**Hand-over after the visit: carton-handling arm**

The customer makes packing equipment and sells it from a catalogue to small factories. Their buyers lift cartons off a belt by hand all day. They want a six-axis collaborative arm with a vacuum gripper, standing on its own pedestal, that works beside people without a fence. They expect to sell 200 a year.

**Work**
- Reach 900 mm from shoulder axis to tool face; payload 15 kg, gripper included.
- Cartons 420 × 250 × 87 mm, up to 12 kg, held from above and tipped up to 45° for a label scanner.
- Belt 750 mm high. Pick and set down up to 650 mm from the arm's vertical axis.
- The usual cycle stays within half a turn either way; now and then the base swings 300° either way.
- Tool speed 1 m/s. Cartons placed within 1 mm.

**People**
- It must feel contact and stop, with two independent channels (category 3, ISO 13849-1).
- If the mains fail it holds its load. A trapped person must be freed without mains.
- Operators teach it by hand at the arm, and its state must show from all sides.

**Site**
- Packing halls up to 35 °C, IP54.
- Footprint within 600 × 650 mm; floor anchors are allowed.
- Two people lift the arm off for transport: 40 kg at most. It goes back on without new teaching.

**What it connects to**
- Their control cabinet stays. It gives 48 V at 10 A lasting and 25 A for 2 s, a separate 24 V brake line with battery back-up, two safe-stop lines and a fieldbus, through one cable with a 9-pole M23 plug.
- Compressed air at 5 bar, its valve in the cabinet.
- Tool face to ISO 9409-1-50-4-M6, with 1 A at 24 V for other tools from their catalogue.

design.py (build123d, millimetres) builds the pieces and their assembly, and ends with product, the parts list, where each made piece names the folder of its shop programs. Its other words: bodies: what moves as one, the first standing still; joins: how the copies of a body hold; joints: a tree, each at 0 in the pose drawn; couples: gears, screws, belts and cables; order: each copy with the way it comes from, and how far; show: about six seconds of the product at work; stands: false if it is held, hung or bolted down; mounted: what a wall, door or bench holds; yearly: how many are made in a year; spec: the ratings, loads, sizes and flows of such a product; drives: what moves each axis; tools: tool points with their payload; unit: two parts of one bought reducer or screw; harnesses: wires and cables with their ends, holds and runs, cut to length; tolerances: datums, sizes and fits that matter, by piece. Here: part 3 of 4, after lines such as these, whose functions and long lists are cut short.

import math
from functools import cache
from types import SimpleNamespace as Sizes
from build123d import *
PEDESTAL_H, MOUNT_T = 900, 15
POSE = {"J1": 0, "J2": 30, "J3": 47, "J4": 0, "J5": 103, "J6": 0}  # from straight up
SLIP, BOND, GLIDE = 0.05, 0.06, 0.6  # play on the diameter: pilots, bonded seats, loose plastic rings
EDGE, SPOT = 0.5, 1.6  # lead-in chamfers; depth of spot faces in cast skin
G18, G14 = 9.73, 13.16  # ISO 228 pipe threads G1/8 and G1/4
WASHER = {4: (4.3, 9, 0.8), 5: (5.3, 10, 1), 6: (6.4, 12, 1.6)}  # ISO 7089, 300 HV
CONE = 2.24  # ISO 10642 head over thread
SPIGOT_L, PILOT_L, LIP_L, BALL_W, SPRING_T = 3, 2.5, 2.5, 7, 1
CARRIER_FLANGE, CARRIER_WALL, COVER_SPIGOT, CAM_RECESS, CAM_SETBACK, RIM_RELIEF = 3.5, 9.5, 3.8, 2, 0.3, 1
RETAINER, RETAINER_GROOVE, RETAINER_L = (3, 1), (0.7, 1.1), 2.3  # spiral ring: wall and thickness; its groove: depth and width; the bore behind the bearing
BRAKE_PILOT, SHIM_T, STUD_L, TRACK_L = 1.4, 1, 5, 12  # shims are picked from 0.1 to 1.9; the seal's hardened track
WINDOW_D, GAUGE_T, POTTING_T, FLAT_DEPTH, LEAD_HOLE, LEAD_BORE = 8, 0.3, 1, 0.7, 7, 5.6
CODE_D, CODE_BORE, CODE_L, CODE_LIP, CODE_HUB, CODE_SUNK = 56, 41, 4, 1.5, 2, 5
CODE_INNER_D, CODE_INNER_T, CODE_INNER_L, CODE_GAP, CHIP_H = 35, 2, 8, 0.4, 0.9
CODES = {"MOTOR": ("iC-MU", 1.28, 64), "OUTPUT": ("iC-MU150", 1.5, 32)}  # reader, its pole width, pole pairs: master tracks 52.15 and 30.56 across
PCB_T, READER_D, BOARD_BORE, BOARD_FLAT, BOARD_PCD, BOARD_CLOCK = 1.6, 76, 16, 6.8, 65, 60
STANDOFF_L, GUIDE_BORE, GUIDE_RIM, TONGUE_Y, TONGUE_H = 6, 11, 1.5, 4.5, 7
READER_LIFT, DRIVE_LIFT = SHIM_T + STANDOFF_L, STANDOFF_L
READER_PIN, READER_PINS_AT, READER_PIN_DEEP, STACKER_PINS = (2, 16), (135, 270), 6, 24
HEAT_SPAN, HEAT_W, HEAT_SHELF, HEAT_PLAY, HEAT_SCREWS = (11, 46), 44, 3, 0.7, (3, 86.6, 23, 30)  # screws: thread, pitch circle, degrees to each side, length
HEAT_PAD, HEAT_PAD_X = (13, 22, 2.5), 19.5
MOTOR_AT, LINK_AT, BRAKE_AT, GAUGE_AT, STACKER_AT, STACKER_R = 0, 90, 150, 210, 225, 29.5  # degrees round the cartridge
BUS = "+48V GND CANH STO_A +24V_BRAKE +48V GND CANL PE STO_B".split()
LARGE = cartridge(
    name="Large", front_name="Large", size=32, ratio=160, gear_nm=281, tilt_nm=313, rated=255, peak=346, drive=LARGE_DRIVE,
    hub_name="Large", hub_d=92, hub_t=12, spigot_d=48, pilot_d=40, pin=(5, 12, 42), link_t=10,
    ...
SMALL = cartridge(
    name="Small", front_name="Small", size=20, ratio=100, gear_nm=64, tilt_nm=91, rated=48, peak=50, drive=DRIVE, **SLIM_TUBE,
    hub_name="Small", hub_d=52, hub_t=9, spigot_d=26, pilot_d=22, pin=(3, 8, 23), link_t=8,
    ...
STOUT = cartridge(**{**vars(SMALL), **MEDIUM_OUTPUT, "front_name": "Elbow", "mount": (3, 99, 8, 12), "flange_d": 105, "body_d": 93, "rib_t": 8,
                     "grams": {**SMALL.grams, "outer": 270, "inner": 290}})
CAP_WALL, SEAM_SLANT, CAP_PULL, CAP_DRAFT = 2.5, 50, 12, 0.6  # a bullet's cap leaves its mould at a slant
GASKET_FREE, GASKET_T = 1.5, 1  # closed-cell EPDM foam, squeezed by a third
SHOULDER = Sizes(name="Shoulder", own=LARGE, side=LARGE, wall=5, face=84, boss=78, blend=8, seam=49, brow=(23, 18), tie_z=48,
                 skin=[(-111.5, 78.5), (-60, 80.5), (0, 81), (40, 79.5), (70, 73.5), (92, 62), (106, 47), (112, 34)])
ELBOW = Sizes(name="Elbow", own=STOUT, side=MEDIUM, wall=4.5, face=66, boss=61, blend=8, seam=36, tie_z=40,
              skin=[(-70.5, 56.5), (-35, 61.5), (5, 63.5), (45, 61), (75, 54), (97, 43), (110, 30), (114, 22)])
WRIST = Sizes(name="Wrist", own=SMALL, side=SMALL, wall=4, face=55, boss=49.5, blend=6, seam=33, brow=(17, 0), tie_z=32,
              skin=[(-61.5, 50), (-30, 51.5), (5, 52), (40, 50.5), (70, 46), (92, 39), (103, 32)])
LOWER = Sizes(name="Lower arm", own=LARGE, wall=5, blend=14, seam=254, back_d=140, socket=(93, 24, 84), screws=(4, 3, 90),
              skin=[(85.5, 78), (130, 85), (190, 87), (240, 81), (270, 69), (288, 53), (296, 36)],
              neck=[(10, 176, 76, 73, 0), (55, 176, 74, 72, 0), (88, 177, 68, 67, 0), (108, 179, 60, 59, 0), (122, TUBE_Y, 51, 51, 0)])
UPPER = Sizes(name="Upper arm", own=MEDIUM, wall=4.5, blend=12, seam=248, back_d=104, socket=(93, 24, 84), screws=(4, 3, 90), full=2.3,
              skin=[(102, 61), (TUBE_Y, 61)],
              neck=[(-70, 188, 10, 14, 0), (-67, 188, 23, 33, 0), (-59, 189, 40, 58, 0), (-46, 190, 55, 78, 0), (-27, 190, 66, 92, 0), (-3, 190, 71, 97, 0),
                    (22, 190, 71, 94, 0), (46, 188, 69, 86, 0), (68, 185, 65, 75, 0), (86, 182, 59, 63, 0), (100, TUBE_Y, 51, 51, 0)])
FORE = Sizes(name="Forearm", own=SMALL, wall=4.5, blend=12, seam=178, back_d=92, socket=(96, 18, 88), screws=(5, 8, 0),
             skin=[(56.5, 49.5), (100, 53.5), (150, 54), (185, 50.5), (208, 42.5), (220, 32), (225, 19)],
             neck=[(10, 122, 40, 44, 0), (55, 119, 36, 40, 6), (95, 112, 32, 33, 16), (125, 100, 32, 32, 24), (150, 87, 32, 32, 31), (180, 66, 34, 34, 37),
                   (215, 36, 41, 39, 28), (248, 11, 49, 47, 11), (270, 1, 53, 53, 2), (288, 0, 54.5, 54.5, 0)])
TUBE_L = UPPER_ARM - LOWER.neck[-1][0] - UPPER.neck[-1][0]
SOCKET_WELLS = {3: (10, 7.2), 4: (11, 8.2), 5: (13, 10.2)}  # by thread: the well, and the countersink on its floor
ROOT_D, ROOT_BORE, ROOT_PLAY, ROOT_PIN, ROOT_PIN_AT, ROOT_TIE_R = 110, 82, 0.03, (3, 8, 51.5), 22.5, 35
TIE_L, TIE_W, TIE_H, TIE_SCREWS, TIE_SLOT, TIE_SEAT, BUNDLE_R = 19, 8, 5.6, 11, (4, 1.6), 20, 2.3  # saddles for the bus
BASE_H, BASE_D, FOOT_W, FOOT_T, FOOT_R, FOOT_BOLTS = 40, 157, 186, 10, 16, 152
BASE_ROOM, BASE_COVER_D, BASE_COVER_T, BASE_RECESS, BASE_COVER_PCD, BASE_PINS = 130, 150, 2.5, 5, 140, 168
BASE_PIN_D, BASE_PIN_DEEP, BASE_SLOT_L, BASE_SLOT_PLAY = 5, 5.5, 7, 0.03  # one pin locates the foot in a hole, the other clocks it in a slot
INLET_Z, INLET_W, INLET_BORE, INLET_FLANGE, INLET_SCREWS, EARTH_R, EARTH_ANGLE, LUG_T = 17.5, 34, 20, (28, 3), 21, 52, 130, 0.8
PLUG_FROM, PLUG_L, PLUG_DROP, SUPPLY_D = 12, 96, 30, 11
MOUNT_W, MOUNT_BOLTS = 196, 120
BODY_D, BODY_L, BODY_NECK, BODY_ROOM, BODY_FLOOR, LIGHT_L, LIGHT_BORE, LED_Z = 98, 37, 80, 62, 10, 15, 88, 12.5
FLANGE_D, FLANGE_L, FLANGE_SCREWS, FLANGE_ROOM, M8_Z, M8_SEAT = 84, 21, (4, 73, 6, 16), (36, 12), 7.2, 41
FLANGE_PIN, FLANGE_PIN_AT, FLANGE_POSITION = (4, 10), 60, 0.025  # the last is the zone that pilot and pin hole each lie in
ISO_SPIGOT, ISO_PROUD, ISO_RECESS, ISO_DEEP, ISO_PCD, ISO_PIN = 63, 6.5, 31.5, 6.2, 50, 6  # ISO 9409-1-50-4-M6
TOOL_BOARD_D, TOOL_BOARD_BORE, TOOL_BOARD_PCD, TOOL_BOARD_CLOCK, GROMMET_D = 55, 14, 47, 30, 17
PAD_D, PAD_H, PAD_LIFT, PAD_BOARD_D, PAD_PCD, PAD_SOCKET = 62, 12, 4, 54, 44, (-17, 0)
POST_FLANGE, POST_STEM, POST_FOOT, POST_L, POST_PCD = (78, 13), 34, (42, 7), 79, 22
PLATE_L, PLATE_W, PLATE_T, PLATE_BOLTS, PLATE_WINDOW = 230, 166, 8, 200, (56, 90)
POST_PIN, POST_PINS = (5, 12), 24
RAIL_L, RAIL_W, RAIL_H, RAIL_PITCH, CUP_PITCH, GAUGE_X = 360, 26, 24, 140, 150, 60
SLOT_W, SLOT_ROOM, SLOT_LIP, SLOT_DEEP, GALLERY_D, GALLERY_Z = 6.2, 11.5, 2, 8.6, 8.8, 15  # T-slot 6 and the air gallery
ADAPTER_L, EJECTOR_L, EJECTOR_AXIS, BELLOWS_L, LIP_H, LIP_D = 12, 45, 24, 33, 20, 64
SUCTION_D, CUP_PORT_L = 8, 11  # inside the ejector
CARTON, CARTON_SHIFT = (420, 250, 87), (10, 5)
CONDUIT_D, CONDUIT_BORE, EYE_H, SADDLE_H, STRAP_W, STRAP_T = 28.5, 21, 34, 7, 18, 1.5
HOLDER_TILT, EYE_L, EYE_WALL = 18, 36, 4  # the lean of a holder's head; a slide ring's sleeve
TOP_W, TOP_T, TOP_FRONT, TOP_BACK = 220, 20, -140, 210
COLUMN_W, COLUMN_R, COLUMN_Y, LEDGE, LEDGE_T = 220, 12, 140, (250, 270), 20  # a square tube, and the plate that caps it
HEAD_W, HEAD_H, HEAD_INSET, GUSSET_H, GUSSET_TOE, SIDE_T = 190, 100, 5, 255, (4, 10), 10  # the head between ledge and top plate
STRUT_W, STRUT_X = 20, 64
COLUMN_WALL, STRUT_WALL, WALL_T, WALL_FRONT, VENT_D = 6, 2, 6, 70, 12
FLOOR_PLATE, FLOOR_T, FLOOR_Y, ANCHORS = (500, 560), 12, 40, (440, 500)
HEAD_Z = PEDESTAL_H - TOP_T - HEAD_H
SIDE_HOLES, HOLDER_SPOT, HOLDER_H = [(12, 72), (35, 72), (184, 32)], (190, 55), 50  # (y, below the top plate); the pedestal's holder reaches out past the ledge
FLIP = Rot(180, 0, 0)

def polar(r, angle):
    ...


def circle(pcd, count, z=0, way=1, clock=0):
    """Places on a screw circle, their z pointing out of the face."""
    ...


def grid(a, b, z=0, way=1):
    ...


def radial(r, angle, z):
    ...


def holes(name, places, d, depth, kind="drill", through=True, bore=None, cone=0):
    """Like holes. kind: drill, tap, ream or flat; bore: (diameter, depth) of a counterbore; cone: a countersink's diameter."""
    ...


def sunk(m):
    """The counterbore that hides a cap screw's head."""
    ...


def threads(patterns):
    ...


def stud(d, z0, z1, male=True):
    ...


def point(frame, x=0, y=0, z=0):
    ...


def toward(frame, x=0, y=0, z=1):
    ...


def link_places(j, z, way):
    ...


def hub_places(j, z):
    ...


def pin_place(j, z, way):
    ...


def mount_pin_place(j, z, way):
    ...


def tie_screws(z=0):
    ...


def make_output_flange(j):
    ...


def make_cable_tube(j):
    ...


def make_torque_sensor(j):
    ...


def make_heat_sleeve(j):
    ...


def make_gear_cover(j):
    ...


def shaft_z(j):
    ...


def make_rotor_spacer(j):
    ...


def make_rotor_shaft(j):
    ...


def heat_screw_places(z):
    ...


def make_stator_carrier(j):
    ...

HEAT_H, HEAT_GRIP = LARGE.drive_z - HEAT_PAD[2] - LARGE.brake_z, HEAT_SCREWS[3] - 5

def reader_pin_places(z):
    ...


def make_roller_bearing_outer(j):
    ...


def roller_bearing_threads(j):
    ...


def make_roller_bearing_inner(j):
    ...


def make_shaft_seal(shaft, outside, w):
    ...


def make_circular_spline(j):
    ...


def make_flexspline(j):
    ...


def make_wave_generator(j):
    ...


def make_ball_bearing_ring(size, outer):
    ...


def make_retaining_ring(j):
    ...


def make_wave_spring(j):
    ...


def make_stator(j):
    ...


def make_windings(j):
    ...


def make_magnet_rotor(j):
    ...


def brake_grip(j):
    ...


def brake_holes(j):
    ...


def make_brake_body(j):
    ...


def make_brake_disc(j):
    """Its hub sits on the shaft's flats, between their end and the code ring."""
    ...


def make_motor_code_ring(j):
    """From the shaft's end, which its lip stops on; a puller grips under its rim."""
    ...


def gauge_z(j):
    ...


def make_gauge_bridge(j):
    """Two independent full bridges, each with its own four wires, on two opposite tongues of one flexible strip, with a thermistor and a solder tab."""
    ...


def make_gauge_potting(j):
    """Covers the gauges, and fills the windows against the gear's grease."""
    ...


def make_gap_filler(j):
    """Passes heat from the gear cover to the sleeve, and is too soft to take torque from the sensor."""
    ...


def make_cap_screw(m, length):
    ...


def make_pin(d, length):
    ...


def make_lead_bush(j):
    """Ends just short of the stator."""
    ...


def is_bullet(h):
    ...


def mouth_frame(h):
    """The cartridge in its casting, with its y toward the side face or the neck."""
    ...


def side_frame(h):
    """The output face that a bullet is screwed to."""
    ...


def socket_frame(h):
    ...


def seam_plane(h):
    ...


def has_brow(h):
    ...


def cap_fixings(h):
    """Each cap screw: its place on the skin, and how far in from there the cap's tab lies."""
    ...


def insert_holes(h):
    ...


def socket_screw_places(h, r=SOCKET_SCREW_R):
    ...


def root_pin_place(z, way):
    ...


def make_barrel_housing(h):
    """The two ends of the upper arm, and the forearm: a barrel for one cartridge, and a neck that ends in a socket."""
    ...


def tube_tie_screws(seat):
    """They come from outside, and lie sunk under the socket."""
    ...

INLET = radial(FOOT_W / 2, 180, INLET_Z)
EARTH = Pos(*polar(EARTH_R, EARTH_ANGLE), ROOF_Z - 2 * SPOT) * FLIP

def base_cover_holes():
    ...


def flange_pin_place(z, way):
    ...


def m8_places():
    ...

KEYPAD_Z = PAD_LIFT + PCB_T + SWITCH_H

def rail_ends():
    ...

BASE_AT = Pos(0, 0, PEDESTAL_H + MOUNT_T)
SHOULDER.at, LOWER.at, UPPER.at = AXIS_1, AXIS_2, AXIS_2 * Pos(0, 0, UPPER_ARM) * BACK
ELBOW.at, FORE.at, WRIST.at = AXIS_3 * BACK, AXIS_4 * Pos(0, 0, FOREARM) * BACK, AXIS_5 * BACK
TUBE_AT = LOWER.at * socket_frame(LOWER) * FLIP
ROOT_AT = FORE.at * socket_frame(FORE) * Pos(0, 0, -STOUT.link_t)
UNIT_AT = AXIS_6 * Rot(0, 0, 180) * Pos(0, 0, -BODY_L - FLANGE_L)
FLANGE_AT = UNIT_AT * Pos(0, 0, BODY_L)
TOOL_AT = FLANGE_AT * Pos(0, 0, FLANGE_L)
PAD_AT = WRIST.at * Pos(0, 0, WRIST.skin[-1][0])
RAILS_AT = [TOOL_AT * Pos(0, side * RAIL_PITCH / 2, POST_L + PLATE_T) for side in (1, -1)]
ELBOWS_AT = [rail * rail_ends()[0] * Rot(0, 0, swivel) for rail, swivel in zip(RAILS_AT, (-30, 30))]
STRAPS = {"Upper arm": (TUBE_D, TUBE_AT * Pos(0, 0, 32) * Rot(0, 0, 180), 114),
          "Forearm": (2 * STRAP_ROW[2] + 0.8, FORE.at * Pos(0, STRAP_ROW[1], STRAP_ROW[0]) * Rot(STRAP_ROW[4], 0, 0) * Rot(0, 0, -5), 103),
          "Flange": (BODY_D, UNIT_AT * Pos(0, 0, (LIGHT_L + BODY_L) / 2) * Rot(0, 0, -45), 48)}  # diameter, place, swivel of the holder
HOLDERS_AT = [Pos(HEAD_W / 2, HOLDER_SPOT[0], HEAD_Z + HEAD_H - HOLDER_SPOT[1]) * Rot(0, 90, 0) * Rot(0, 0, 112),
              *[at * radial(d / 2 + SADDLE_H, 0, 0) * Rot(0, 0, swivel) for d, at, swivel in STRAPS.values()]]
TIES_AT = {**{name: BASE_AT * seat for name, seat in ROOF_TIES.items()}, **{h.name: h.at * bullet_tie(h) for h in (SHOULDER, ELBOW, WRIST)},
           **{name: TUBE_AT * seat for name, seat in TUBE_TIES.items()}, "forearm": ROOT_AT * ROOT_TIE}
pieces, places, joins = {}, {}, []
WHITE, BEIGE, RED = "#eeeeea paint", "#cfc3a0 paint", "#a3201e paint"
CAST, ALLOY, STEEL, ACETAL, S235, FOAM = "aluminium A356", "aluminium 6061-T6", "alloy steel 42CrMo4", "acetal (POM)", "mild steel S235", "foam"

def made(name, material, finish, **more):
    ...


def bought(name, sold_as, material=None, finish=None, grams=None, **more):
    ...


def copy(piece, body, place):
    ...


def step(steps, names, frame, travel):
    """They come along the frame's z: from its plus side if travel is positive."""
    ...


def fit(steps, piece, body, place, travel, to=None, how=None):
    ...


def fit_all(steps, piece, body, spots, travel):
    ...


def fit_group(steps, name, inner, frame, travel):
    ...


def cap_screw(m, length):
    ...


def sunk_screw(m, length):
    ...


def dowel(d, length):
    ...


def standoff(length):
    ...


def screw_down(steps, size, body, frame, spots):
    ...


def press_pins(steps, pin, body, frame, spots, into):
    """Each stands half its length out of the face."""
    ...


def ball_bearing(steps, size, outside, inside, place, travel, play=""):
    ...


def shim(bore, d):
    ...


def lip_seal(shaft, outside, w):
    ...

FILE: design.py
def build_joint(order, axis, h, case, output, bullet=None):
    """Builds one cartridge on the bench, and screws it into its casting."""
    j, at, rotor = h.own, h.at * mouth_frame(h), f"{axis} rotor"
    size, front_size, g, deep = j.name, j.front_name, j.grams, lambda z: at * Pos(0, 0, z)
    roller = f"crossed roller output bearing {j.race_d} x {j.inner_w}, tilting moment {j.tilt_nm} N m running, inner ring tapped for cup {j.size}"
    gear = f"strain wave reducer, high-torque cup set {j.size}, {j.ratio} to 1, mean load {j.gear_nm} N m, hollow wave generator"
    motor = f"frameless torque motor {j.stator_d} x {j.stack}, bore {j.magnet_bore}, {j.motor_nm} N m, {j.kt} N m/A, 48 V, with thermistor"
    brake = f"thin spring-applied brake {j.brake_nm} N m, 24 V 6 W, bore {j.tail_d}, {j.brake_d} x {j.brake_l}, with pilot and two dowel holes"
    code = {ring: f"for {chip}, {pairs} pole pairs on a master track of {2 * pole * pairs / math.pi:.2f}" for ring, (chip, pole, pairs) in CODES.items()}
    out = bullet.at * side_frame(bullet) if bullet else at * Rot(0, 0, -POSE[axis])  # the output turns with the link on it
    u = Sizes(j=j, h=h, at=at, out=out, case=case, output=output, rotor=rotor)

    steps, gauged = [], deep(j.seat) * Rot(0, 0, GAUGE_AT)
    u.sensor = fit(steps, made(f"{front_size} torque sensor", STEEL, "blackened steel"), case, deep(j.seat), 50)
    u.gauges = copy(bought(f"{size} gauge bridge", f"two separate foil strain gauge full bridges 1000 ohm and a thermistor on a flexible strip, for {j.waist[0]} mm", "polyimide", "amber plastic", 1,
                           flexible=True), case, gauged)
    potting = copy(bought(f"{size} gauge potting", f"oil-proof soft potting compound, {j.size // 5} ml", "silicone", "grey rubber", j.size // 4), case, gauged)
    steps += [{"put": [u.gauges], "in_place": "wound"}, {"put": [potting], "in_place": "poured"}]
    joins.extend([[u.gauges, u.sensor, "glue"], [potting, u.sensor, "glue"]])
    front = []
    outer, _ = step(front, [copy(bought(f"{front_size} roller bearing outer ring", roller, "bearing steel", "ground steel", g["outer"]), case, deep(j.hub_t)),
                            copy(bought(f"{front_size} roller bearing inner ring", roller, "bearing steel", "ground steel", g["inner"], threads=threads(roller_bearing_threads(j))),
                                 output, out * Pos(0, 0, j.hub_t))], at, 40)
    fit(front, lip_seal(j.inner_d, *j.seal), case, deep(j.hub_t + 0.5), -15, outer, "press")
    u.cup = fit(front, bought(f"{size} flexspline", gear, "alloy steel", "bright steel", g["cup"]), output, out * Pos(0, 0, j.cup_z), 20)
    screw_down(front, j.cup, output, out, circle(*j.cup[1:3], j.cup_z + j.boss[2]))
    fit_group(steps, f"{axis} output bearing", front, at, -60)
    screw_down(steps, j.race, case, at, circle(*j.race[1:3], j.hub_t + 0.5, -1))
    fit(steps, bought(f"{size} circular spline", gear, "cast iron", "grey steel", g["spline"]), case, deep(j.spline_z), 25)

    spindle = []
    shaft = fit(spindle, made(f"{size} rotor shaft", STEEL, "blackened steel"), rotor, deep(shaft_z(j)), 50)
    fit(spindle, lip_seal(j.tube[0], *j.tube_seal), rotor, deep(shaft_z(j) + j.tube_seal[1] + 0.5) * FLIP, 15, shaft, "press")  # keeps the gear's grease from brake and encoders
    steady, _ = ball_bearing(spindle, j.steady, rotor, output, deep(j.steady_z), 25, " C3")  # its outer ring turns under the load, so that one is tight; the tube slides into the other
    u.magnets = fit(spindle, bought(f"{size} magnet rotor", motor, "steel ring with neodymium magnets", "nickel", g["magnets"]), rotor, deep(j.stack_z), 80, shaft, "glue")
    _, rear_race = ball_bearing(spindle, j.rear, case, rotor, deep(j.rear_z), 45)
    shield = []  # the front bearing locates the rotor both ways: shoulder and spiral ring outside, shoulder and spacer inside
    cover = fit(shield, made(f"{size} gear cover", ALLOY, "aluminium"), case, deep(j.cover_z), 25)
    ring, race = ball_bearing(shield, j.front, case, rotor, deep(j.front_z), 25)
    retainer = bought(f"Retaining ring {j.front[1]}", f"two-turn spiral retaining ring for a {j.front[1]} bore, {RETAINER[0]} x {RETAINER[1]}", "spring steel", "blackened steel",
                      round(j.front[1] / 14, 1), flexible=True)
    shield.append({"put": [copy(retainer, case, deep(j.front_z + BALL_W))], "in_place": "wound"})
    fit_group(spindle, f"{axis} gear cover", shield, at, -30)
    joins.extend([[race, shaft, "press"], [rear_race, shaft, "press"], [steady, shaft, "press"], [cover, ring, "glue"]])
    fit(spindle, made(f"{size} rotor spacer", STEEL, "blackened steel"), rotor, deep(j.cover_z - CAM_SETBACK), -15)
    u.cam = fit(spindle, bought(f"{size} wave generator", gear, "bearing steel", "bright steel", g["cam"]), rotor, deep(j.spline_z), -20)
    screw_down(spindle, j.cam, rotor, at, circle(*j.cam[1:3], j.spline_z, -1))
    fit_group(steps, f"{axis} rotor", spindle, at, 30)
    screw_down(steps, j.spline, case, at, circle(*j.spline[1:3], j.carrier_z - sunk(j.spline[0])[1], 1, 15))
    fit(steps, made(f"{front_size} heat sleeve", ALLOY, "aluminium"), case, gauged, 70, u.sensor, "glue")
    filler = copy(bought(f"{size} gap filler", f"soft thermal gap filler 3 W/mK, {j.size / 15:.1f} ml", "silicone", "#d9a0b0 rubber", j.size // 5),
                  case, deep(j.cover_z - LIP_L + EDGE) * Rot(0, 0, GAUGE_AT))
    steps.append({"put": [filler], "in_place": "poured"})
    joins.append([filler, cover, "glue"])

    field = []
    u.carrier = carrier = fit(field, made(f"{size} stator carrier", ALLOY, "aluminium"), case, deep(j.carrier_z), 50)
    fit(field, bought(f"Wave spring {j.rear[1]}", f"bearing preload wave washer {j.rear[1]}, free height 2.5, pressed to 1", "spring steel", "blackened steel", 2), case, deep(j.rear_z + BALL_W), -55)
    u.stator, u.windings = step(field, [copy(bought(f"{size} stator", motor, "laminated silicon steel", "steel", g["stack"]), case, deep(j.stack_z)),
                                        copy(bought(f"{size} windings", motor, "copper, potted", "copper", g["windings"]), case, deep(j.stack_z))], at, -50)
    joins.append([u.stator, carrier, "glue"])
    fit_group(steps, f"{axis} stator", field, at, 80)
    screw_down(steps, j.carrier, case, at, circle(*j.carrier[1:3], j.carrier_z + CARRIER_FLANGE, 1, 60))
    for angle in (MOTOR_AT, BRAKE_AT):  # for the phases and the thermistor
        fit(steps, bought("Long lead bush" if j is LARGE else "Lead bush", f"nylon shoulder bush for a {LEAD_HOLE} mm hole, bore {LEAD_BORE}", "pa66", "white plastic", 0.1),
            case, at * radial(j.carrier_d / 2, angle, j.lead_z), 10, carrier, "glue")
    u.brake, _ = step(steps, [copy(bought(f"{size} brake", brake, "steel", "blackened steel", g["brake"], threads=threads(brake_holes(j))), case, deep(j.brake_z)),
                              copy(bought(f"{size} brake disc", brake, "steel", "steel", g["disc"]), rotor, deep(j.brake_z))], at, 35)
    screw_down(steps, j.brake, case, at, circle(*j.brake[1:3], j.brake_z + brake_grip(j)))
    fit(steps, bought(f"Motor code ring {j.tail_d}", f"magnetic nonius ring {CODE_D} on a hub, bore {j.tail_d}, {code['MOTOR']}", "steel", "dark grey steel", 60),
        rotor, deep(j.tail_z), 20, shaft, "press")

    quill = []
    hub = fit(quill, made(f"{j.hub_name} output flange", STEEL, "blackened steel"), output, out, 30)
    u.tube = fit(quill, made(f"{front_size} cable tube", STEEL, "blackened steel"), output, out, 30, hub, "glue")
    press_pins(quill, j.pin, output, out, pin_place(j, 0, -1), hub)
    fit_group(steps, f"{axis} output", quill, at, -j.reader_z)
    screw_down(steps, j.hub, output, out, hub_places(j, sunk(j.hub[0])[1]))
    coded = []
    fit(coded, bought(f"Output code ring {j.steady[0]}", f"magnetic nonius ring {CODE_INNER_D} on a hub, bore {j.steady[0]} R6, {code['OUTPUT']}, absolute 19 bit", "steel", "dark grey steel", 15),
        output, deep(j.code_z - CODE_INNER_L), 15, u.tube, "press")
    fit(coded, shim(j.tube[1], j.steady[0]), output, deep(j.tube_z), -15)  # brings the output's ring flush with the motor's, within 0.05
    fit_group(steps, f"{axis} output code ring", coded, at, 15)

    posts = lambda z: [at * p for p in circle(BOARD_PCD, 3, z, 1, BOARD_CLOCK)]
    joins.extend([pin, u.brake, "press"] for pin in fit_all(steps, dowel(*READER_PIN), case, [at * p for p in reader_pin_places(j.back_z - READER_PIN_DEEP)], 25))
    fit_all(steps, shim(3, 6), case, posts(j.back_z), 20)  # picked by depth gauge, from the rings' face and the chips' height, for an air gap of 0.4 within 0.1
    fit_all(steps, standoff(STANDOFF_L), case, posts(j.back_z + SHIM_T), 20)
    reader = fit(steps, made("Reader board", "FR4", "green"), case, deep(j.reader_z), 20)
    fit(steps, bought("Stacking header", f"board stacking connector 2 x {STACKER_PINS // 2}, 1.27 pitch, 6 high", "pa66", "black plastic", 0.9), case,
        deep(j.reader_z + PCB_T) * Rot(0, 0, STACKER_AT) * Pos(STACKER_R, 0, 0), 15, reader, "solder")
    fit_all(steps, standoff(DRIVE_LIFT), case, posts(j.reader_z + PCB_T), 20)
    u.guide = fit(steps, made("Cable guide", ACETAL, "white plastic"), case, deep(j.reader_z + PCB_T), 25)
    if j is LARGE:
        bridge = fit(steps, made("Heat bridge", ALLOY, "aluminium"), case, deep(j.brake_z), 50)
        screw_down(steps, HEAT_SCREWS, case, at, heat_screw_places(j.brake_z + HEAT_GRIP))
        fit(steps, bought("Heat pad", "very soft insulating thermal gap pad 6 W/mK, {} x {} x 3, adhesive on one side".format(*HEAT_PAD), "silicone", "#d9a0b0 rubber", 2.6),
            case, at * Pos(HEAT_PAD_X, 0, j.brake_z + HEAT_H), 20, bridge, "glue")
    u.board = fit(steps, made(j.drive.name, "FR4", "green"), case, deep(j.drive_z), 25)
    u.closed = screw_down(steps, (3, 5), case, Pos(), posts(j.drive_z + PCB_T))[-1]

    press_pins(order, j.mount_pin, case, at, mount_pin_place(j, j.seat, -1), f"{h.name} housing-1")
    fit_group(order, f"{axis} cartridge", steps, at, -j.drive_z - 30)
    screw_down(order, j.mount, case, at, circle(*j.mount[1:3], j.seat - j.flange_t, -1))
    u.ring = fit(order, made(f"{front_size} gap ring", ACETAL, "white plastic"), case, at, -20)
    return u


def housing(h):
    return made(f"{h.name} housing", CAST, WHITE)


def hang_bullet(order, h, body, joint):
    step(order, [copy(housing(h), body, h.at)], joint.at, -30)
    screw_link(order, joint)
    if has_brow(h):  # washers and screws come down through the open top, and then across to the side face
        for fitting in order[-2:]:
            del fitting["from"], fitting["travel"]
            fitting["path"] = [[travel * v for v in toward(h.at, *way)] for way, travel in (((0, -1, 0), h.face), ((0, 0, 1), 2 * h.face))]
    screw_tie(order, h.name, body, 2 * h.face)


def screw_link(order, joint):
    j, m = joint.j, joint.j.link[0]
    fit_all(order, bought(f"Washer M{m}", f"ISO7089 M{m}"), joint.output, [joint.out * p for p in link_places(j, -j.link_t, -1)], 10)  # sold captive on its screw
    screw_down(order, j.link, joint.output, joint.out, link_places(j, -j.link_t - WASHER[m][2], -1))


def screw_socket(order, h, body):
    m, (well_d, cone) = h.screws[0], SOCKET_WELLS[h.screws[0]]
    top = (CONE * m - cone) / 2 - 0.3 * (well_d - cone - 1)
    for p in socket_screw_places(h):
        fit(order, sunk_screw(m, 12), body, h.at * socket_frame(h) * p * Pos(0, 0, top), 25)


def screw_tie(order, name, body, travel):
    """A saddle on two screws, so that the bus can neither peel it off nor turn it."""
    seat = TIES_AT[name]
    mount = fit(order, bought("Tie mount", f"screw-down cable tie saddle {TIE_L} x {TIE_W}, two countersunk M3 holes, heat-stabilised", "pa66", "white plastic", 0.7), body, seat, travel)
    ties[name] = mount, fit_all(order, sunk_screw(3, 10), body, [seat * p for p in tie_screws(TIE_H)], travel)[-1]


def screw_tube_tie(steps, name, travel):
    seat, inner = TIES_AT[name], []
    saddle = fit(inner, made("Tube saddle", "PA12", "white plastic"), "upper arm", seat, 20)
    for p in tie_screws(0.1):
        fit(inner, bought("Insert M3", "INSERT M3x4"), "upper arm", seat * p * FLIP, 12, saddle, "press")
    fit_group(steps, f"{name} saddle", inner, TUBE_AT, travel)
    fit_all(steps, sunk_screw(3, 10), "upper arm", [p * Pos(0, 0, -0.5) for p in tube_tie_screws(seat)], 20)
    ties[name] = saddle, "@arm tube"


def close_cap(order, h, body):
    way, steps = h.at * (Rot(CAP_PULL, 0, 0) if is_bullet(h) else mouth_frame(h)), []
    fit(order, made(f"{h.name} gasket", FOAM, "#d8d8d4 rubber"), body, h.at * seam_plane(h).location, 90)
    cap = fit(steps, made(f"{h.name} cap", "PC-ABS", "#eeeeea plastic"), body, h.at, 50)
    for p in insert_holes(h)[0].places:
        fit(steps, bought("Insert M3", "INSERT M3x4"), body, h.at * p, 12, cap, "press")  # knurled and melted in
    if h is WRIST:
        fit(steps, made("Button board", "FR4", "green"), body, PAD_AT * Pos(0, 0, PAD_LIFT), 20)
        fit(steps, made("Pad gasket", FOAM, "#d8d8d4 rubber"), body, PAD_AT, 20)
        pad = []
        fit(pad, made("Pad bezel", "PA12", WHITE), body, PAD_AT, 20)
        fit(pad, made("Keypad", "silicone", "#c8c8c8 rubber"), body, PAD_AT * Pos(0, 0, KEYPAD_Z), -20)
        fit_group(steps, "pad", pad, PAD_AT, 25)
        fit_all(steps, bought("Pad screw", "TAPPING 2.2x13"), body, [PAD_AT * p for p in circle(PAD_PCD, 2, -CAP_WALL, -1, 90)], 16)
    fit_group(order, f"{h.name} cap", steps, way, 170 if is_bullet(h) else 50)
    for p, inset in cap_fixings(h):  # each long enough for 3 mm of thread or more in its insert
        fit(order, sunk_screw(3, 2 * math.ceil((inset + 2.5) / 2)), body, h.at * p * Pos(0, 0, -0.5), 20)


# The arm is built from the shoulder outward, as each bullet is screwed on from inside before it takes its own cartridge.
# Behind the brow of shoulder and wrist, a straight ball-end driver runs those screws in at 21 degrees at most, and a short key torques them in the empty housing.
# Boards and plugs lie straight under the caps. A cartridge comes out forward once the link on its output is off; at J4 that is the forearm, and then its root.
# The bus through its tube is threaded and pinned on the bench and stays with it: the far plug passes the bore of that link.
arm, J, ties = [], {}, {}
lower = fit(arm, housing(LOWER), "upper arm", LOWER.at, 50)
J["J2"] = build_joint(arm, "J2", LOWER, "upper arm", "shoulder", SHOULDER)
hang_bullet(arm, SHOULDER, "shoulder", J["J2"])
J["J1"] = build_joint(arm, "J1", SHOULDER, "shoulder", "pedestal")
base = fit(arm, made("Base", CAST, "#9a9b9c paint"), "pedestal", BASE_AT, -30)
screw_link(arm, J["J1"])
screw_tie(arm, "base", "pedestal", 40)
screw_tie(arm, "inlet", "pedestal", 40)
inlet = fit(arm, bought("Arm socket", "M23 hybrid flange socket with seal and ready-made leads, 9 pins, 63 V 28 A", "brass", "nickel", 55, threads=[stud(23, PLUG_FROM, PLUG_FROM + 8)]),
            "pedestal", BASE_AT * INLET, 25)
screw_down(arm, (3, 10), "pedestal", BASE_AT * INLET, grid(INLET_SCREWS, INLET_SCREWS, INLET_FLANGE[1]))
earth = fit(arm, cap_screw(4, 6), "pedestal", BASE_AT * EARTH * Pos(0, 0, LUG_T), 30)
saddled = []
tube = fit(saddled, made("Arm tube", ALLOY, "#b4b6b8 paint"), "upper arm", TUBE_AT, 40)
screw_tube_tie(saddled, "tube foot", -40)
screw_tube_tie(saddled, "tube head", 40)
fit_group(arm, "arm tube", saddled, TUBE_AT, 40)
joins.append([tube, lower, "glue"])
screw_socket(arm, LOWER, "upper arm")
fit(arm, housing(UPPER), "upper arm", UPPER.at, -40, tube, "glue")
J["J3"] = build_joint(arm, "J3", UPPER, "upper arm", "elbow", ELBOW)
screw_socket(arm, UPPER, "upper arm")
hang_bullet(arm, ELBOW, "elbow", J["J3"])
J["J4"] = build_joint(arm, "J4", ELBOW, "elbow", "forearm")
root = fit(arm, made("Forearm root", ALLOY, WHITE), "forearm", ROOT_AT, 20)
screw_link(arm, J["J4"])
screw_tie(arm, "forearm", "forearm", 30)
press_pins(arm, ROOT_PIN, "forearm", ROOT_AT, root_pin_place(STOUT.link_t, 1), root)
forearm = fit(arm, housing(FORE), "forearm", FORE.at, -40)
screw_socket(arm, FORE, "forearm")
sleeve = copy(made("Forearm band", "silicone", "#eeeeea rubber"), "forearm", ROOT_AT)
arm.append({"put": [sleeve], "in_place": "threaded"})  # stretched over the empty barrel and along the neck
joins.append([sleeve, root, "press"])
J["J5"] = build_joint(arm, "J5", FORE, "forearm", "wrist", WRIST)
hang_bullet(arm, WRIST, "wrist", J["J5"])
J["J6"] = build_joint(arm, "J6", WRIST, "wrist", "tool")

unit = []
flange_body = fit(unit, made("Flange body", ALLOY, WHITE), "tool", UNIT_AT, 30)
fit(unit, bought("LED strip", "flexible RGB LED strip, 24 lamps, 24 V 1.5 W", "polyimide", "white plastic", 3), "tool", UNIT_AT * Pos(0, 0, LED_Z - 8), -20,
    flange_body, "glue")
fit(unit, made("Light ring", "acrylic", "#f4f0ff plastic"), "tool", UNIT_AT, -25, flange_body, "glue")
press_pins(unit, FLANGE_PIN, "tool", FLANGE_AT, flange_pin_place(0, 1), flange_body)
fit_group(arm, "flange unit", unit, UNIT_AT, 20)
screw_link(arm, J["J6"])
fit_all(arm, standoff(DRIVE_LIFT), "tool", [UNIT_AT * p for p in circle(TOOL_BOARD_PCD, 3, BODY_FLOOR, 1, TOOL_BOARD_CLOCK)], 35)
TOOL_BOARD_AT = UNIT_AT * Pos(0, 0, BODY_FLOOR + DRIVE_LIFT)
fit(arm, made("Tool board", "FR4", "green"), "tool", TOOL_BOARD_AT, 35)
grommet = fit(arm, bought("Grommet", "split rubber strain relief grommet for a 14 mm hole, bore 3.3, 1.5 mm panel", "rubber", "black rubber", 1.3, flexible=True), "tool", TOOL_BOARD_AT, 25)
screw_down(arm, (3, 5), "tool", TOOL_BOARD_AT, circle(TOOL_BOARD_PCD, 3, PCB_T, 1, TOOL_BOARD_CLOCK))
lid = []
fit(lid, made("Tool flange", ALLOY, "aluminium"), "tool", FLANGE_AT, 20)
for spot in m8_places():
    fit(lid, bought("Tool socket", "circular connector M8 A, 8 pins, panel, front mount, 30 V, 1.5 A", "brass", "black plastic", 6, threads=[stud(10, 0, -9)]), "tool", FLANGE_AT * spot, 20)
fit_group(arm, "tool flange", lid, FLANGE_AT, 20)
screw_down(arm, FLANGE_SCREWS, "tool", FLANGE_AT, circle(*FLANGE_SCREWS[1:3], FLANGE_L - ISO_PROUD - sunk(4)[1], 1, 30))
for link, name in ((SHOULDER, "shoulder"), (LOWER, "upper arm"), (UPPER, "upper arm"), (ELBOW, "elbow"), (FORE, "forearm"), (WRIST, "wrist")):
    close_cap(arm, link, name)
BASE_COVER_AT = BASE_AT * Pos(0, 0, BASE_RECESS - GASKET_T - BASE_COVER_T)
fit(arm, made("Base gasket", FOAM, "#d8d8d4 rubber"), "pedestal", BASE_AT * Pos(0, 0, BASE_RECESS) * FLIP, 20)
fit(arm, made("Base cover", "aluminium 5052-H32", "aluminium"), "pedestal", BASE_COVER_AT, -20)
fit_all(arm, sunk_screw(3, 10), "pedestal", [BASE_COVER_AT * p * Pos(0, 0, -0.5) for p in base_cover_holes()[0].places], 20)

# Pedestal: MIG fillet welds, made from outside
order = []
SIDEWAYS, UPRIGHT = Plane.YZ.location, Plane.XZ.location
floor = fit(order, made("Floor plate", S235, BEIGE), "pedestal", Pos(0, FLOOR_Y, 0), 50)
column = fit(order, made("Pedestal column", S235, BEIGE), "pedestal", Pos(0, COLUMN_Y, FLOOR_T), 50, floor, "weld")
ledge = fit(order, made("Pedestal ledge", S235, BEIGE), "pedestal", Pos(0, COLUMN_Y, HEAD_Z - LEDGE_T), 50, column, "weld")
sides = step(order, [copy(made("Pedestal side", S235, BEIGE), "pedestal", Pos(x, 0, HEAD_Z) * SIDEWAYS) for x in (HEAD_W / 2 - SIDE_T, -HEAD_W / 2)], UPRIGHT, 300)
walls = [fit(order, made("Pedestal wall", S235, BEIGE), "pedestal", Pos(0, y, HEAD_Z) * UPRIGHT, way) for y, way in ((WALL_FRONT + WALL_T, 250), (TOP_BACK - HEAD_INSET, -100))]
strut = fit(order, made("Pedestal strut", S235, "#8b8d90 paint"), "pedestal", Pos(STRUT_X, TOP_FRONT + STRUT_W / 2, FLOOR_T), 50, floor, "weld")
top = fit(order, made("Pedestal top", S235, BEIGE), "pedestal", Pos(0, 0, PEDESTAL_H - TOP_T), 50, strut, "weld")
joins += [[a, b, "weld"] for a in sides + walls for b in (ledge, top)] + [[a, b, "weld"] for a in sides for b in walls + [column]]
mount = fit(order, made("Mounting plate", ALLOY, "aluminium"), "pedestal", Pos(0, 0, PEDESTAL_H), 30)
screw_down(order, (8, 20), "pedestal", BASE_AT, grid(MOUNT_BOLTS, MOUNT_BOLTS, -8.5))
joins += [[pin, mount, "press"] for pin in fit_all(order, dowel(BASE_PIN_D, 12), "pedestal", [BASE_AT * p for p in circle(BASE_PINS, 2, -7, 1, 90)], 20)]
fit_group(order, "arm", arm, Pos(), 40)
for spot in grid(FOOT_BOLTS, FOOT_BOLTS, FOOT_T - SPOT):
    order.append({"put": [copy(cap_screw(8, 22), "pedestal", BASE_AT * spot)], "path": [[0, 0, 28], [math.copysign(80, spot.position.X), 0, 0]]})
arm_plug = fit(order, bought("Arm plug", "M23 hybrid angled cable plug, 9 pins, 63 V 28 A", "zinc", "nickel", 190, threads=[stud(23, PLUG_FROM, PLUG_FROM + 8, False)]), "pedestal", BASE_AT * INLET, 20)

# Gripper
post = []
stem = fit(post, made("Gripper post", ALLOY, RED), "tool", TOOL_AT, 20)
fit(post, dowel(ISO_PIN, 10), "tool", TOOL_AT * circle(ISO_PCD, 1, 6.5, -1, 90)[0], 20, stem, "press")  # 3.5 proud, so that the spigot centres first
press_pins(post, POST_PIN, "tool", TOOL_AT, circle(POST_PINS, 2, POST_L), stem)
fit_group(order, "post", post, TOOL_AT, 20)
screw_down(order, (6, 22), "tool", TOOL_AT, circle(ISO_PCD, 4, POST_FLANGE[1], 1, 45))
frame = []
fit(frame, made("Gripper plate", ALLOY, RED), "tool", TOOL_AT * Pos(0, 0, POST_L), 20)
EJECTOR, CUP = "vacuum ejector cup holder, G1/8 air, G1/4 cup, 5 bar, -85 kPa", "bellows suction cup 64 mm with exchangeable lip, G1/4 male, 95 N"
EJECTOR_PORTS = [stud(G14, EJECTOR_L, EJECTOR_L - CUP_PORT_L, False), *threads([holes("exhaust", [radial(30, 180, EJECTOR_AXIS)], G18, 8, "tap")])]
for k, rail_at in enumerate(RAILS_AT):
    rail = []
    fit(rail, made("Rail", "aluminium 6063-T6", "aluminium"), "tool", rail_at, 20)
    for end in (1, -1):
        nut = copy(bought("Slot nut", "T-slot nut for profile, slot 6, M6, steel", "mild steel", "zinc steel", 6, threads=[stud(6, 0.9, -5, False)]), "tool", rail_at * Pos(end * PLATE_BOLTS / 2, 0, SLOT_LIP) * FLIP)
        step(rail, [nut], rail_at * rail_ends()[0], end * 100)
    plug = bought("Port plug", "screw plug G1/8 with seal", "brass", "nickel", 5, threads=[stud(G18, 0, -5.5)])
    fit(rail, plug, "tool", rail_at * rail_ends()[1], 15)
    fit(rail, bought("Air elbow", "push-in elbow G1/8, 8 mm tube, swivelling, 10 bar", "pbt", "light grey plastic", 14, threads=[stud(G18, 0, -6)]), "tool", ELBOWS_AT[k], 15)
    fit(rail, plug if k else bought("Air gauge", "square pressure gauge 0 to 10 bar, G1/8", "pbt", "white plastic", 25, threads=[stud(G18, 0, -5.5)]), "tool", rail_at * Pos(GAUGE_X, 0, RAIL_H), 15)
    for x in (-CUP_PITCH, 0, CUP_PITCH):
        port = rail_at * Pos(x, 0, RAIL_H) * Rot(0, 0, 215 if x < 0 else -20)
        neck_at = port * Pos(0, 0, ADAPTER_L + EJECTOR_L)
        step(rail, [copy(bought("Ejector stud", EJECTOR, "aluminium", "#1c2a66 paint", 12, threads=[stud(G18, 0, -5.5)]), "tool", port),
                    copy(bought("Ejector body", EJECTOR, "pbt", "white plastic", 45, threads=EJECTOR_PORTS), "tool", port * Pos(0, 0, ADAPTER_L)),
                    copy(bought("Ejector silencer", EJECTOR, "pbt", "#1c3a8c plastic", 10, threads=[stud(G18, 0, -6)]), "tool", port * radial(30, 180, ADAPTER_L + EJECTOR_AXIS))], port, 20)
        step(rail, [copy(bought("Cup fitting", CUP, "aluminium", "aluminium", 6, threads=[stud(G14, 0, -9)]), "tool", neck_at),
                    copy(bought("Cup bellows", CUP, "silicone rubber", "#3fbf5a rubber", 18), "tool", neck_at),
                    copy(bought("Cup lip", CUP, "silicone rubber", "#b8282a rubber", 14), "tool", neck_at * Pos(0, 0, BELLOWS_L))], port, 20)
    fit_group(frame, f"rail {k + 1}", rail, rail_at, 20)
    screw_down(frame, (6, 16), "tool", rail_at, circle(PLATE_BOLTS, 2, -PLATE_T, -1))
fit_group(order, "gripper frame", frame, TOOL_AT, 30)
screw_down(order, (6, 20), "tool", TOOL_AT, circle(POST_PCD, 4, POST_L + PLATE_T, 1, 45))

# The air conduit is gripped on the pedestal and at the flange, and slides in rings on the upper arm and the forearm
SLIDE_RING = bought("Slide ring", "slide ring NW 21 with M6 foot", "pa66", "white plastic", 30, threads=[stud(6, 0, 12, False)])
HOLDER = bought("Conduit holder", "conduit holder NW 21 with M6 foot", "pa66", "white plastic", 30, threads=[stud(6, 0, 12, False)])
holders = [fit(order, bought("Pedestal holder", "conduit holder NW 21 with M6 stud", "pa66", "white plastic", 33, threads=[stud(6, 0, -9)]), "pedestal", HOLDERS_AT[0], 20)]
for (name, (d, at, _)), body, link, head, spot in zip(STRAPS.items(), ("upper arm", "forearm", "tool"), (tube, forearm, flange_body), (SLIDE_RING, SLIDE_RING, HOLDER), HOLDERS_AT[1:]):
    sold_as = f"hook-and-loop strap clamp for {d:.0f} mm, with saddle and M6 stud"
    strap = copy(bought(f"{name} strap", sold_as, "nylon webbing", "white fabric", 8, flexible=True), body, at)
    order.append({"put": [strap], "in_place": "wound"})
    saddle = copy(bought(f"{name} saddle", sold_as, "pa66", "white plastic", 12, threads=[{**stud(6, 0, 0), "from": [d / 2 + SADDLE_H, 0, 0], "to": [d / 2 + SADDLE_H + 9, 0, 0]}]), body, at)
    step(order, [saddle], spot, 20)
    joins += [[strap, link, "clamp"], [saddle, strap, "glue"]]
    holders.append(fit(order, head, body, spot, 20))

LIPS_Z = POST_L + PLATE_T + RAIL_H + ADAPTER_L + EJECTOR_L + BELLOWS_L + LIP_H
fit(order, bought("Carton", "taped carton 420 x 250 x 87", "card", "#b8955a paint", 400, prop=True), "tool", TOOL_AT * Pos(-CARTON_SHIFT[0], -CARTON_SHIFT[1], LIPS_Z), 30)

# ================================================================ wiring but for the supply cable and the air line
# +48V: from the controller, 10 A lasting and 25 A for 2 s (a lift at full speed takes about 1 s), behind a 10 A slow fuse, with a braking chopper at 52 V.
#   It runs from the arm socket from drive to drive on two wires a pole. +48V_TOOL goes on to the tool board on one, behind a 3 A fuse on the sixth drive.
# +24V_BRAKE: from the controller through both contacts of its stop relay, 1.5 A behind a 3 A fuse. Each drive fuses its own brake at 0.5 A and reads its switches back.
#   A 33 V clamp on each coil lets its current die in 25 ms at most.
# STO_A and STO_B: 24 V, one from each contact of the stop relay, with test pulses of 1 ms at most. A feeds the gate drivers and B enables them, each through a filter
#   that rides out the pulses and lets go within 7 ms. Each drive reads both back before the filter and after it; a line that stays high in its test pulse trips the rest.
# The stop button starts a powered ramp. At standstill, or after 0.4 s, the relay drops +24V_BRAKE, and 60 ms later both STO lines: the motors hold until the brakes have closed.
#   If the mains fail, +24V_BRAKE drops at once, and the controller's capacitors keep +48V and the STO lines up for those 60 ms.
# Without drive power: a hold-to-run button on the controller puts its battery on +24V_BRAKE alone, which also feeds the drives' logic; the chosen drive lifts its brake in pulses.
# Each drive makes 12 V and 3.3 V, and has a socket each for its motor, brake, winding thermistor, gauges and reader board.
# Each joint is watched by two channels, each with its own processor, regulators, SPI bus and CAN transceiver. The drive's reads the motor's code ring and gauge bridge A;
#   the monitor on the reader board reads the output's ring and bridge B. They compare over a serial link, and either alone shuts the bridge and closes the brake.
# The tool board makes 24 V, 3 A: 1.5 A fused for each tool socket, 0.5 A limited for their outputs, 0.2 A fused for the light ring. The keys on the wrist go to the sixth drive.
# PE goes to a screw in the base, and to each link by one screw of its board; the seats on that way are masked from their coats.
# The bus is of loose, fine-stranded torsion wires, held on both sides of each joint.
harnesses = []
TOOL_BUS = "+48V_TOOL CANH STO_A GND CANL PE".split()
GAUGE_NETS = "+3V3A A_P A_N GND WAIST GND B_N B_P +3V3B".split()
WIRES = {"+48V": (20, "red"), "+48V_TOOL": (20, "red"), "GND": (20, "black"), "PE": (20, "green-yellow"), "+24V_BRAKE": (22, "brown"),
         "CANH": (26, "yellow"), "CANL": (26, "green"), "STO_A": (26, "orange"), "STO_B": (26, "violet")}
LEADS = {"Large": (120, 65, 100, 90, 85), "Medium": (98, 55, 88, 75, 75), "Small": (95, 55, 85, 65, 75)}  # free lengths: motor, brake, thermistor, gauges to and from their tape
HAIRPIN = 46


def inside(u, r, angle, z):
    return point(u.at, *polar(r, angle), z)


def bus_wire(net, a, b, amps):
    return [net, a, b, "AWG{} PTFE flex {}".format(*WIRES[net]), amps if net.startswith(("+48V", "GND")) else 1.5 if net == "+24V_BRAKE" else 0.05]


def tie(name):
    saddle, after = ties[name]
    return {"tie": saddle, "at": point(TIES_AT[name], z=TIE_H + BUNDLE_R), "along": toward(TIES_AT[name], 0, 1, 0), "after": after}


def link_plug(u, after=None):
    return {"board": u.board, "ref": "J2", "after": after or u.ring, "keyed": "both bus sockets carry the same nets"}


def up_the_side(u, z=None):
    """Beside the motor, and over the board's edge to the drive's link socket."""
    r = max(u.j.carrier_d, u.j.drive.d - 8) / 2 + 5
    return [inside(u, r, LINK_AT, v) for v in (z, u.j.drive_z + 1) if v] + [inside(u, 28, LINK_AT, u.j.drive_z + 26)]


def joint_bus(name, u, free, way, hold, onward, end, amps, nets=BUS, **cover):
    """From the drive's tube socket to a tie on the guide, free through the tube to a hold on the next link, and on to its plug."""
    z = u.j.drive_z
    guide = {"tie": u.guide, "at": point(u.at, 0, GUIDE_BORE / 2 - BUNDLE_R, z + PCB_T + GUIDE_RIM + TONGUE_H / 2), "along": toward(u.at)}
    pins = [[pin for pin, name in enumerate(u.j.drive.outlet) if name == net][nets[:k].count(net)] for k, net in enumerate(nets)]
    harnesses.append({"name": name, "after": u.closed,
                      "ends": {"a": {"board": u.board, "ref": "J1", "fitted_in_place": True, "keyed": "both bus sockets carry the same nets"}, "b": end},
                      "holds": {"guide": guide, "link": hold},
                      "runs": [["a", HAIRPIN, inside(u, 9, 270, z + 27), "guide", free, *[inside(u, 0, 0, v) for v in (z - 20, z / 2, 0)], *way, "link"], {"via": ["link", *onward, "b"], **cover}],
                      "wires": [bus_wire(net, f"a.{pin + 1}", f"b.{k + 1}", amps / nets.count(net)) for k, (pin, net) in enumerate(zip(pins, nets))]})


def inline_plug(way, mate):
    return {"on": base, "by": "Micro-Fit 2x5", "at": point(BASE_AT, 0, -51, 20), "out": [way, 0, 0], "row": [0, 1, 0], "mates": mate, "after": inlet}


def inlet_lead(x):
    return {"on": inlet, "by": "lead", "at": point(BASE_AT * INLET, x, 0, -10), "out": toward(INLET, z=-1), "row": [0, 1, 0], "pitch": 1.5}


harnesses.append({"name": "Supply cable",
                  "ends": {"a": {"on": inlet, "drawn": arm_plug, "by": "M23 9", "at": point(BASE_AT * INLET, PLUG_DROP, 0, PLUG_L), "out": [0, 0, -1]},
                           "controller": {"by": "open", "at": [-190, 480, 8], "out": [0, -1, 0]}},
                  "runs": [["a", 1175, [-192, -5, 790], [-190, 35, 650], [-190, 110, 400], [-190, 190, 130], [-190, 310, 25], "controller"]],
                  "cables": [{"kind": "black 9x1.5 screened cable", "d": SUPPLY_D, "from": "a", "to": "controller", "amps": 10}]})
harnesses.append({"name": "Inlet lead", "after": inlet, "ends": {"a": inlet_lead(0), "b": inline_plug(-1, "Base bus.b")}, "holds": {"tie": tie("inlet")},
                  "runs": [["a", 55, point(BASE_AT, -60, -5, INLET_Z), "tie", 50, "b"]],
                  "wires": [bus_wire(net, f"a.{k + 1}", f"b.{k + 1}", 5) for k, net in enumerate(BUS)]})
harnesses.append({"name": "Earth", "after": earth,
                  "ends": {"a": inlet_lead(5), "b": {"on": earth, "by": "ring M4", "at": point(BASE_AT * EARTH), "out": [-0.6, -0.8, 0], "row": toward(EARTH)}},
                  "runs": [["a", 65, point(BASE_AT, -58, 5, INLET_Z - 6), point(BASE_AT, -52, 18, INLET_Z), "b"]], "wires": [["PE", "a.1", "b.1", "AWG16 PTFE green-yellow"]]})
joint_bus("Base bus", J["J1"], 275, [point(BASE_AT, 12, 8, 16), point(BASE_AT, 36, 14, 15), point(BASE_AT, 51, 0, 20)], tie("base"), [60, point(BASE_AT, 34, -42, 21)], inline_plug(1, "Inlet lead.b"), 10)
for axis, onto, free, onward, amps in (("J2", "J1", 240, 75, 9), ("J3", "J4", 205, 72, 5), ("J5", "J6", 186, 80, 3)):
    h = J[onto].h
    joint_bus(f"{h.name} bus", J[axis], free, [point(h.at, 0, h.face - h.side.link_t - SPOT - 4, 8)], tie(h.name), [onward, *up_the_side(J[onto])], link_plug(J[onto]), amps)
harnesses.append({"name": "Upper arm bus", "after": "@arm tube", "ends": {"a": link_plug(J["J2"], "@arm tube"), "b": link_plug(J["J3"])},
                  "holds": {name: tie(name) for name in ("tube foot", "tube head")},
                  "runs": [["a", 150, *up_the_side(J["J2"], 135)[::-1], "tube foot"], {"via": ["tube foot", 216, "tube head"], "cover": "braid"},
                           ["tube head", 135, point(TUBE_AT, 0, 28, TUBE_L + 35), *up_the_side(J["J3"], 110), "b"]],
                  "wires": [bus_wire(net, f"a.{k + 1}", f"b.{k + 1}", 3.5) for k, net in enumerate(BUS)]})
joint_bus("Forearm bus", J["J4"], 220, [point(ROOT_AT, 4, 10, 20), point(ROOT_AT, 22, 20, 22)], tie("forearm"),
          [390, point(ROOT_AT, 22, -20, 32), *[point(FORE.at, 0, y, z) for z, y, *_ in FORE.neck[-4:1:-1]], *up_the_side(J["J5"], 90)], link_plug(J["J5"]), 4, cover="braid")
joint_bus("Tool bus", J["J6"], 165, [], {"by": grommet, "at": point(TOOL_BOARD_AT, z=PCB_T / 2), "along": toward(TOOL_BOARD_AT), "after": grommet},
          [43, point(TOOL_BOARD_AT, 0, 2, 16), point(TOOL_BOARD_AT, 0, -6, 26)], {"board": "Tool board-1", "ref": "J1", "after": "Tool board-1"}, 1.7, TOOL_BUS)

for axis, u in J.items():
    j, up, free = u.j, toward(u.at), LEADS[u.j.name]
    outward = lambda angle: toward(u.at, *polar(1, angle), 0)
    lead = lambda on, r, angle, z, pitch: {"on": on, "by": "lead", "at": inside(u, r, angle, z), "out": outward(angle), "row": outward(angle + 90), "pitch": pitch}
    over = lambda angle, lift: [inside(u, j.drive.d / 2 + 1, angle, j.drive_z), inside(u, j.drive.d / 2 - 4, angle, j.drive_z + lift)]
    harnesses += [
        {"name": f"{axis} motor", "after": u.closed, "ends": {"a": lead(u.windings, j.stator_d / 2 - j.rim, MOTOR_AT, j.lead_z, 1.8), "b": {"board": u.board, "ref": "J3", "out": up, "fitted_in_place": True}},
         "runs": [{"via": ["a", free[0], inside(u, j.carrier_d / 2 + 7, MOTOR_AT, j.lead_z + 10), *over(MOTOR_AT, 35 if j is LARGE else 27), "b"], "cover": "sleeve"}],
         "wires": [[net, f"a.{k + 1}", f"b.{k + 1}", f"{j.lead} PTFE {colour}", j.amps] for k, (net, colour) in enumerate((("U", "red"), ("V", "white"), ("W", "black")))]},
        {"name": f"{axis} brake", "after": u.closed, "ends": {"a": lead(u.brake, j.brake_d / 2, BRAKE_AT, j.back_z - 4, 1), "b": {"board": u.board, "ref": "J4"}},
         "runs": [["a", free[1], *over(BRAKE_AT + 2, 14), "b"]], "wires": [[net, f"a.{k + 1}", f"b.{k + 1}", "AWG26 PTFE blue", 0.25] for k, net in enumerate(("COIL", "BRAKE"))]},
        {"name": f"{axis} thermistor", "after": u.closed, "ends": {"a": lead(u.windings, j.stator_d / 2 - j.rim, BRAKE_AT, j.lead_z, 0.9), "b": {"board": u.board, "ref": "J8", "fitted_in_place": True}},
         "runs": [{"via": ["a", free[2], inside(u, j.carrier_d / 2 + 4, BRAKE_AT - 4, j.lead_z + 8), *over(BRAKE_AT - 3, 14), "b"], "cover": "sleeve"}],
         "wires": [[net, f"a.{k + 1}", f"b.{k + 1}", "AWG28 PTFE white", 0.01] for k, net in enumerate(("WINDING", "GND"))]},
        # The gauges' braid is a tinned copper screen, spliced to GND at the plug.
        {"name": f"{axis} gauges", "after": u.gauges, "ends": {"a": lead(u.gauges, j.waist[0] / 2 + 1.2, GAUGE_AT, j.seat + gauge_z(j), 0.7), "b": {"board": u.board, "ref": "J5", "after": u.closed}},
         "holds": {"tape": {"by": "tape", "on": u.carrier, "at": inside(u, j.carrier_d / 2 + 1.6, GAUGE_AT, j.rear_z), "along": up, "after": u.closed}},
         "runs": [{"via": ["a", free[3], *[inside(u, j.case_d / 2 + 2, GAUGE_AT, z) for z in (j.waist_to, j.carrier_z + 4)], "tape", free[4], *over(GAUGE_AT, 14), "b"], "cover": "grey braid"}],
         "wires": [[net, f"a.{k + 1}", f"b.{k + 1}", f"AWG30 PTFE {colour}", 0.01] for k, (net, colour) in enumerate(zip(GAUGE_NETS, "red green white black grey brown yellow blue orange".split()))]}]

harnesses.append({"name": "Keys", "after": J["J6"].ring, "ends": {"a": {"board": J["J6"].board, "ref": "J6"}, "b": {"board": "Button board-1", "ref": "J1"}},
                  "runs": [["a", 76, *[inside(J["J6"], r, angle, SMALL.drive_z + z) for r, angle, z in ((24, 150, 18), (33, 170, 20), (31, 205, 23), (20, 215, 26))], "b"]],
                  "wires": [[net, f"a.{k + 1}", f"b.{k + 1}", "AWG30 PTFE grey", 0.01] for k, net in enumerate("+3V3 KEY1 KEY2 KEY3 KEY4 GND".split())]})
harnesses.append({"name": "Light ring", "after": "Tool board-1",
                  "ends": {"a": {"on": "LED strip-1", "by": "lead", "at": point(UNIT_AT, 0, BODY_NECK / 2 + 1.2, LED_Z - 4), "out": toward(UNIT_AT), "row": toward(UNIT_AT, 1, 0, 0), "pitch": 0.7},
                           "b": {"board": "Tool board-1", "ref": "J4", "fitted_in_place": True}},
                  "runs": [["a", 45, point(UNIT_AT, 0, 36, LED_Z), point(TOOL_BOARD_AT, 0, 29.2, 2), point(TOOL_BOARD_AT, 0, 25, 14), "b"]],
                  "wires": [[net, f"a.{k + 1}", f"b.{k + 1}", f"AWG30 PTFE {colour}", 0.06] for k, (net, colour) in enumerate((("+24V_LIGHT", "white"), ("RED", "red"), ("GREEN", "green"), ("BLUE", "blue")))]})
for k, (spot, ref, side, first) in enumerate(zip(m8_places(), ("J3", "J2"), (1, -1), (4, 1))):
    nets = f"IN{first} OUT{first} OUT{first + 1} OUT{first + 2} +24V_{ref} IN{first + 2} IN{first + 1} GND".split()
    harnesses.append({"name": f"Tool socket {k + 1}", "after": "Tool socket-2",
                      "ends": {"a": {"on": f"Tool socket-{k + 1}", "by": "lead", "at": point(FLANGE_AT * spot, z=-9), "out": toward(FLANGE_AT * spot, z=-1), "row": toward(FLANGE_AT, 0, 1, 0), "pitch": 0.9},
                               "b": {"board": "Tool board-1", "ref": ref, "fitted_in_place": True, "keyed": "by a label; both have the same pin order"}},
                      "runs": [["a", 80, *[point(FLANGE_AT, side * x, y, z) for x, y, z in ((14, 3, M8_Z), (7, 11, 2), (9, 20, -6), (19, 16, -6), (15, 6, -4))], "b"]],
                      "wires": [[net, f"a.{n + 1}", f"b.{n + 1}", f"AWG26 PTFE {colour}", 1.5 if net.startswith(("+24V", "GND")) else 0.05]
                                for n, (net, colour) in enumerate(zip(nets, "white brown green yellow grey pink blue red".split()))]})

# Air at 5 bar: one hose for each rail, in a conduit that is strapped to the arm. Its valve stands with the controller
# The conduit's three loops are one free length, enough for full turns of J1, J4 and J6. The first and the last reach out behind the arm
CONDUIT_FREE, HOSE_TIE = 2700, [750, 30, 1390]
GRIPS_AT = [HOLDERS_AT[0] * Pos(0, 0, HOLDER_H) * Rot(0, HOLDER_TILT, 0), HOLDERS_AT[3] * Pos(0, 0, EYE_H) * Rot(0, -HOLDER_TILT, 0)]
grips = {name: {"by": holder, "at": point(spot), "along": toward(spot, 1, 0, 0)} for name, holder, spot in zip(("pedestal", "flange"), (holders[0], holders[3]), GRIPS_AT)}
upper_ring, fore_ring = ([point(spot, x, 0, EYE_H) for x in (-25, 0, 25)] for spot in HOLDERS_AT[1:3])
harnesses.append({
    "name": "Air line",
    "ends": {"supply": {"by": "open", "at": [150, -235, 24], "out": [0, 1, 0]},
             **{f"rail{k + 1}": {"on": f"Air elbow-{k + 1}", "by": "fitting", "at": point(spot, 23.5, 0, 15), "out": toward(spot, 1, 0, 0)} for k, spot in enumerate(ELBOWS_AT)}},
    "holds": {**grips, "start": {"at": [172, 68, 778], "along": [0, 0.78, 0.62]}, "end": {"at": [661, 80, 1441], "along": [0.75, -0.55, 0.35]},
              "fork": {"at": HOSE_TIE, "along": [0.3, 0, -1]}},
    "runs": [["supply", 915, [150, -80, 45], [155, 20, 180], [170, 20, 565], [172, 20, 715], "start"],
             {"via": ["start", 134, "pedestal", CONDUIT_FREE, [105, 325, 865], [25, 475, 910], [-80, 605, 975], [-145, 630, 1055], [-120, 515, 1145], [-50, 335, 1205],
                      *upper_ring, [40, 75, 1285], [140, -5, 1330], [285, -45, 1400], [395, -50, 1475], [450, -15, 1530], [440, 50, 1550],
                      *fore_ring, [360, 215, 1505], [325, 295, 1405], [345, 315, 1315], [425, 275, 1310], [530, 190, 1370], "flange", 45, "end"], "cover": f"white conduit {CONDUIT_BORE}"},
             ["end", 126, [720, 42, 1428], "fork", 105, "rail1"], ["fork", 110, "rail2"]],
    "cables": [{"kind": "blue PU hose 8x6", "d": 8, "from": "supply", "to": f"rail{k}"} for k in (1, 2)]})


def copies(piece, shape):
    return [place * shape for place in places[piece]]


if __name__ == "__main__":
    assembly = Compound(children=[
        *copies("Lower arm housing", make_barrel_housing(LOWER)),  # Lower arm housing
        *copies("Large torque sensor", make_torque_sensor(LARGE)),  # Large torque sensor
        *copies("Large gauge bridge", make_gauge_bridge(LARGE)),  # Large gauge bridge
        *copies("Large gauge potting", make_gauge_potting(LARGE)),  # Large gauge potting
        *copies("Large roller bearing outer ring", make_roller_bearing_outer(LARGE)),  # Large roller bearing outer ring
        *copies("Large roller bearing inner ring", make_roller_bearing_inner(LARGE)),  # Large roller bearing inner ring
        *copies("Lip seal 84", make_shaft_seal(LARGE.inner_d, *LARGE.seal)),  # Lip seal 84
        *copies("Large flexspline", make_flexspline(LARGE)),  # Large flexspline
        *copies("Screw M8x20", make_cap_screw(8, 20)),  # Screw M8x20
        *copies("Screw M4x25", make_cap_screw(4, 25)),  # Screw M4x25
        *copies("Large circular spline", make_circular_spline(LARGE)),  # Large circular spline
        *copies("Large rotor shaft", make_rotor_shaft(LARGE)),  # Large rotor shaft
        *copies("Lip seal 22", make_shaft_seal(LARGE.tube[0] - BOND, *LARGE.tube_seal)),  # Lip seal 22
        *copies("Large magnet rotor", make_magnet_rotor(LARGE)),  # Large magnet rotor
        *copies("Bearing 6808 outer ring", make_ball_bearing_ring(LARGE.rear, True)),  # Bearing 6808 outer ring
        *copies("Bearing 6808 inner ring", make_ball_bearing_ring(LARGE.rear, False)),  # Bearing 6808 inner ring
        *copies("Bearing 6810 outer ring", make_ball_bearing_ring(LARGE.front, True)),  # Bearing 6810 outer ring
        *copies("Bearing 6810 inner ring", make_ball_bearing_ring(LARGE.front, False)),  # Bearing 6810 inner ring
        *copies("Large gear cover", make_gear_cover(LARGE)),  # Large gear cover
        *copies("Retaining ring 65", make_retaining_ring(LARGE)),  # Retaining ring 65
        *copies("Large rotor spacer", make_rotor_spacer(LARGE)),  # Large rotor spacer
        *copies("Large wave generator", make_wave_generator(LARGE)),  # Large wave generator
        *copies("Screw M4x20", make_cap_screw(4, 20)),  # Screw M4x20
        *copies("Screw M5x25", make_cap_screw(5, 25)),  # Screw M5x25
        *copies("Large heat sleeve", make_heat_sleeve(LARGE)),  # Large heat sleeve
        *copies("Large gap filler", make_gap_filler(LARGE)),  # Large gap filler
        *copies("Large stator carrier", make_stator_carrier(LARGE)),  # Large stator carrier
        *copies("Wave spring 52", make_wave_spring(LARGE)),  # Wave spring 52
        *copies("Large stator", make_stator(LARGE)),  # Large stator
        *copies("Large windings", make_windings(LARGE)),  # Large windings
        *copies("Screw M3x8", make_cap_screw(3, 8)),  # Screw M3x8
        *copies("Long lead bush", make_lead_bush(LARGE)),  # Long lead bush
        *copies("Large brake", make_brake_body(LARGE)),  # Large brake
        *copies("Large brake disc", make_brake_disc(LARGE)),  # Large brake disc
        *copies("Screw M3x20", make_cap_screw(3, 20)),  # Screw M3x20
        *copies("Motor code ring 39", make_motor_code_ring(LARGE)),  # Motor code ring 39
        *copies("Large output flange", make_output_flange(LARGE)),  # Large output flange
        *copies("Large cable tube", make_cable_tube(LARGE)),  # Large cable tube
        *copies("Pin 5x12", make_pin(5, 12)),  # Pin 5x12
        *copies("Screw M6x16", make_cap_screw(6, 16)),  # Screw M6x16
        *copies("Bearing 6804 outer ring", make_ball_bearing_ring(LARGE.steady, True)),  # Bearing 6804 outer ring
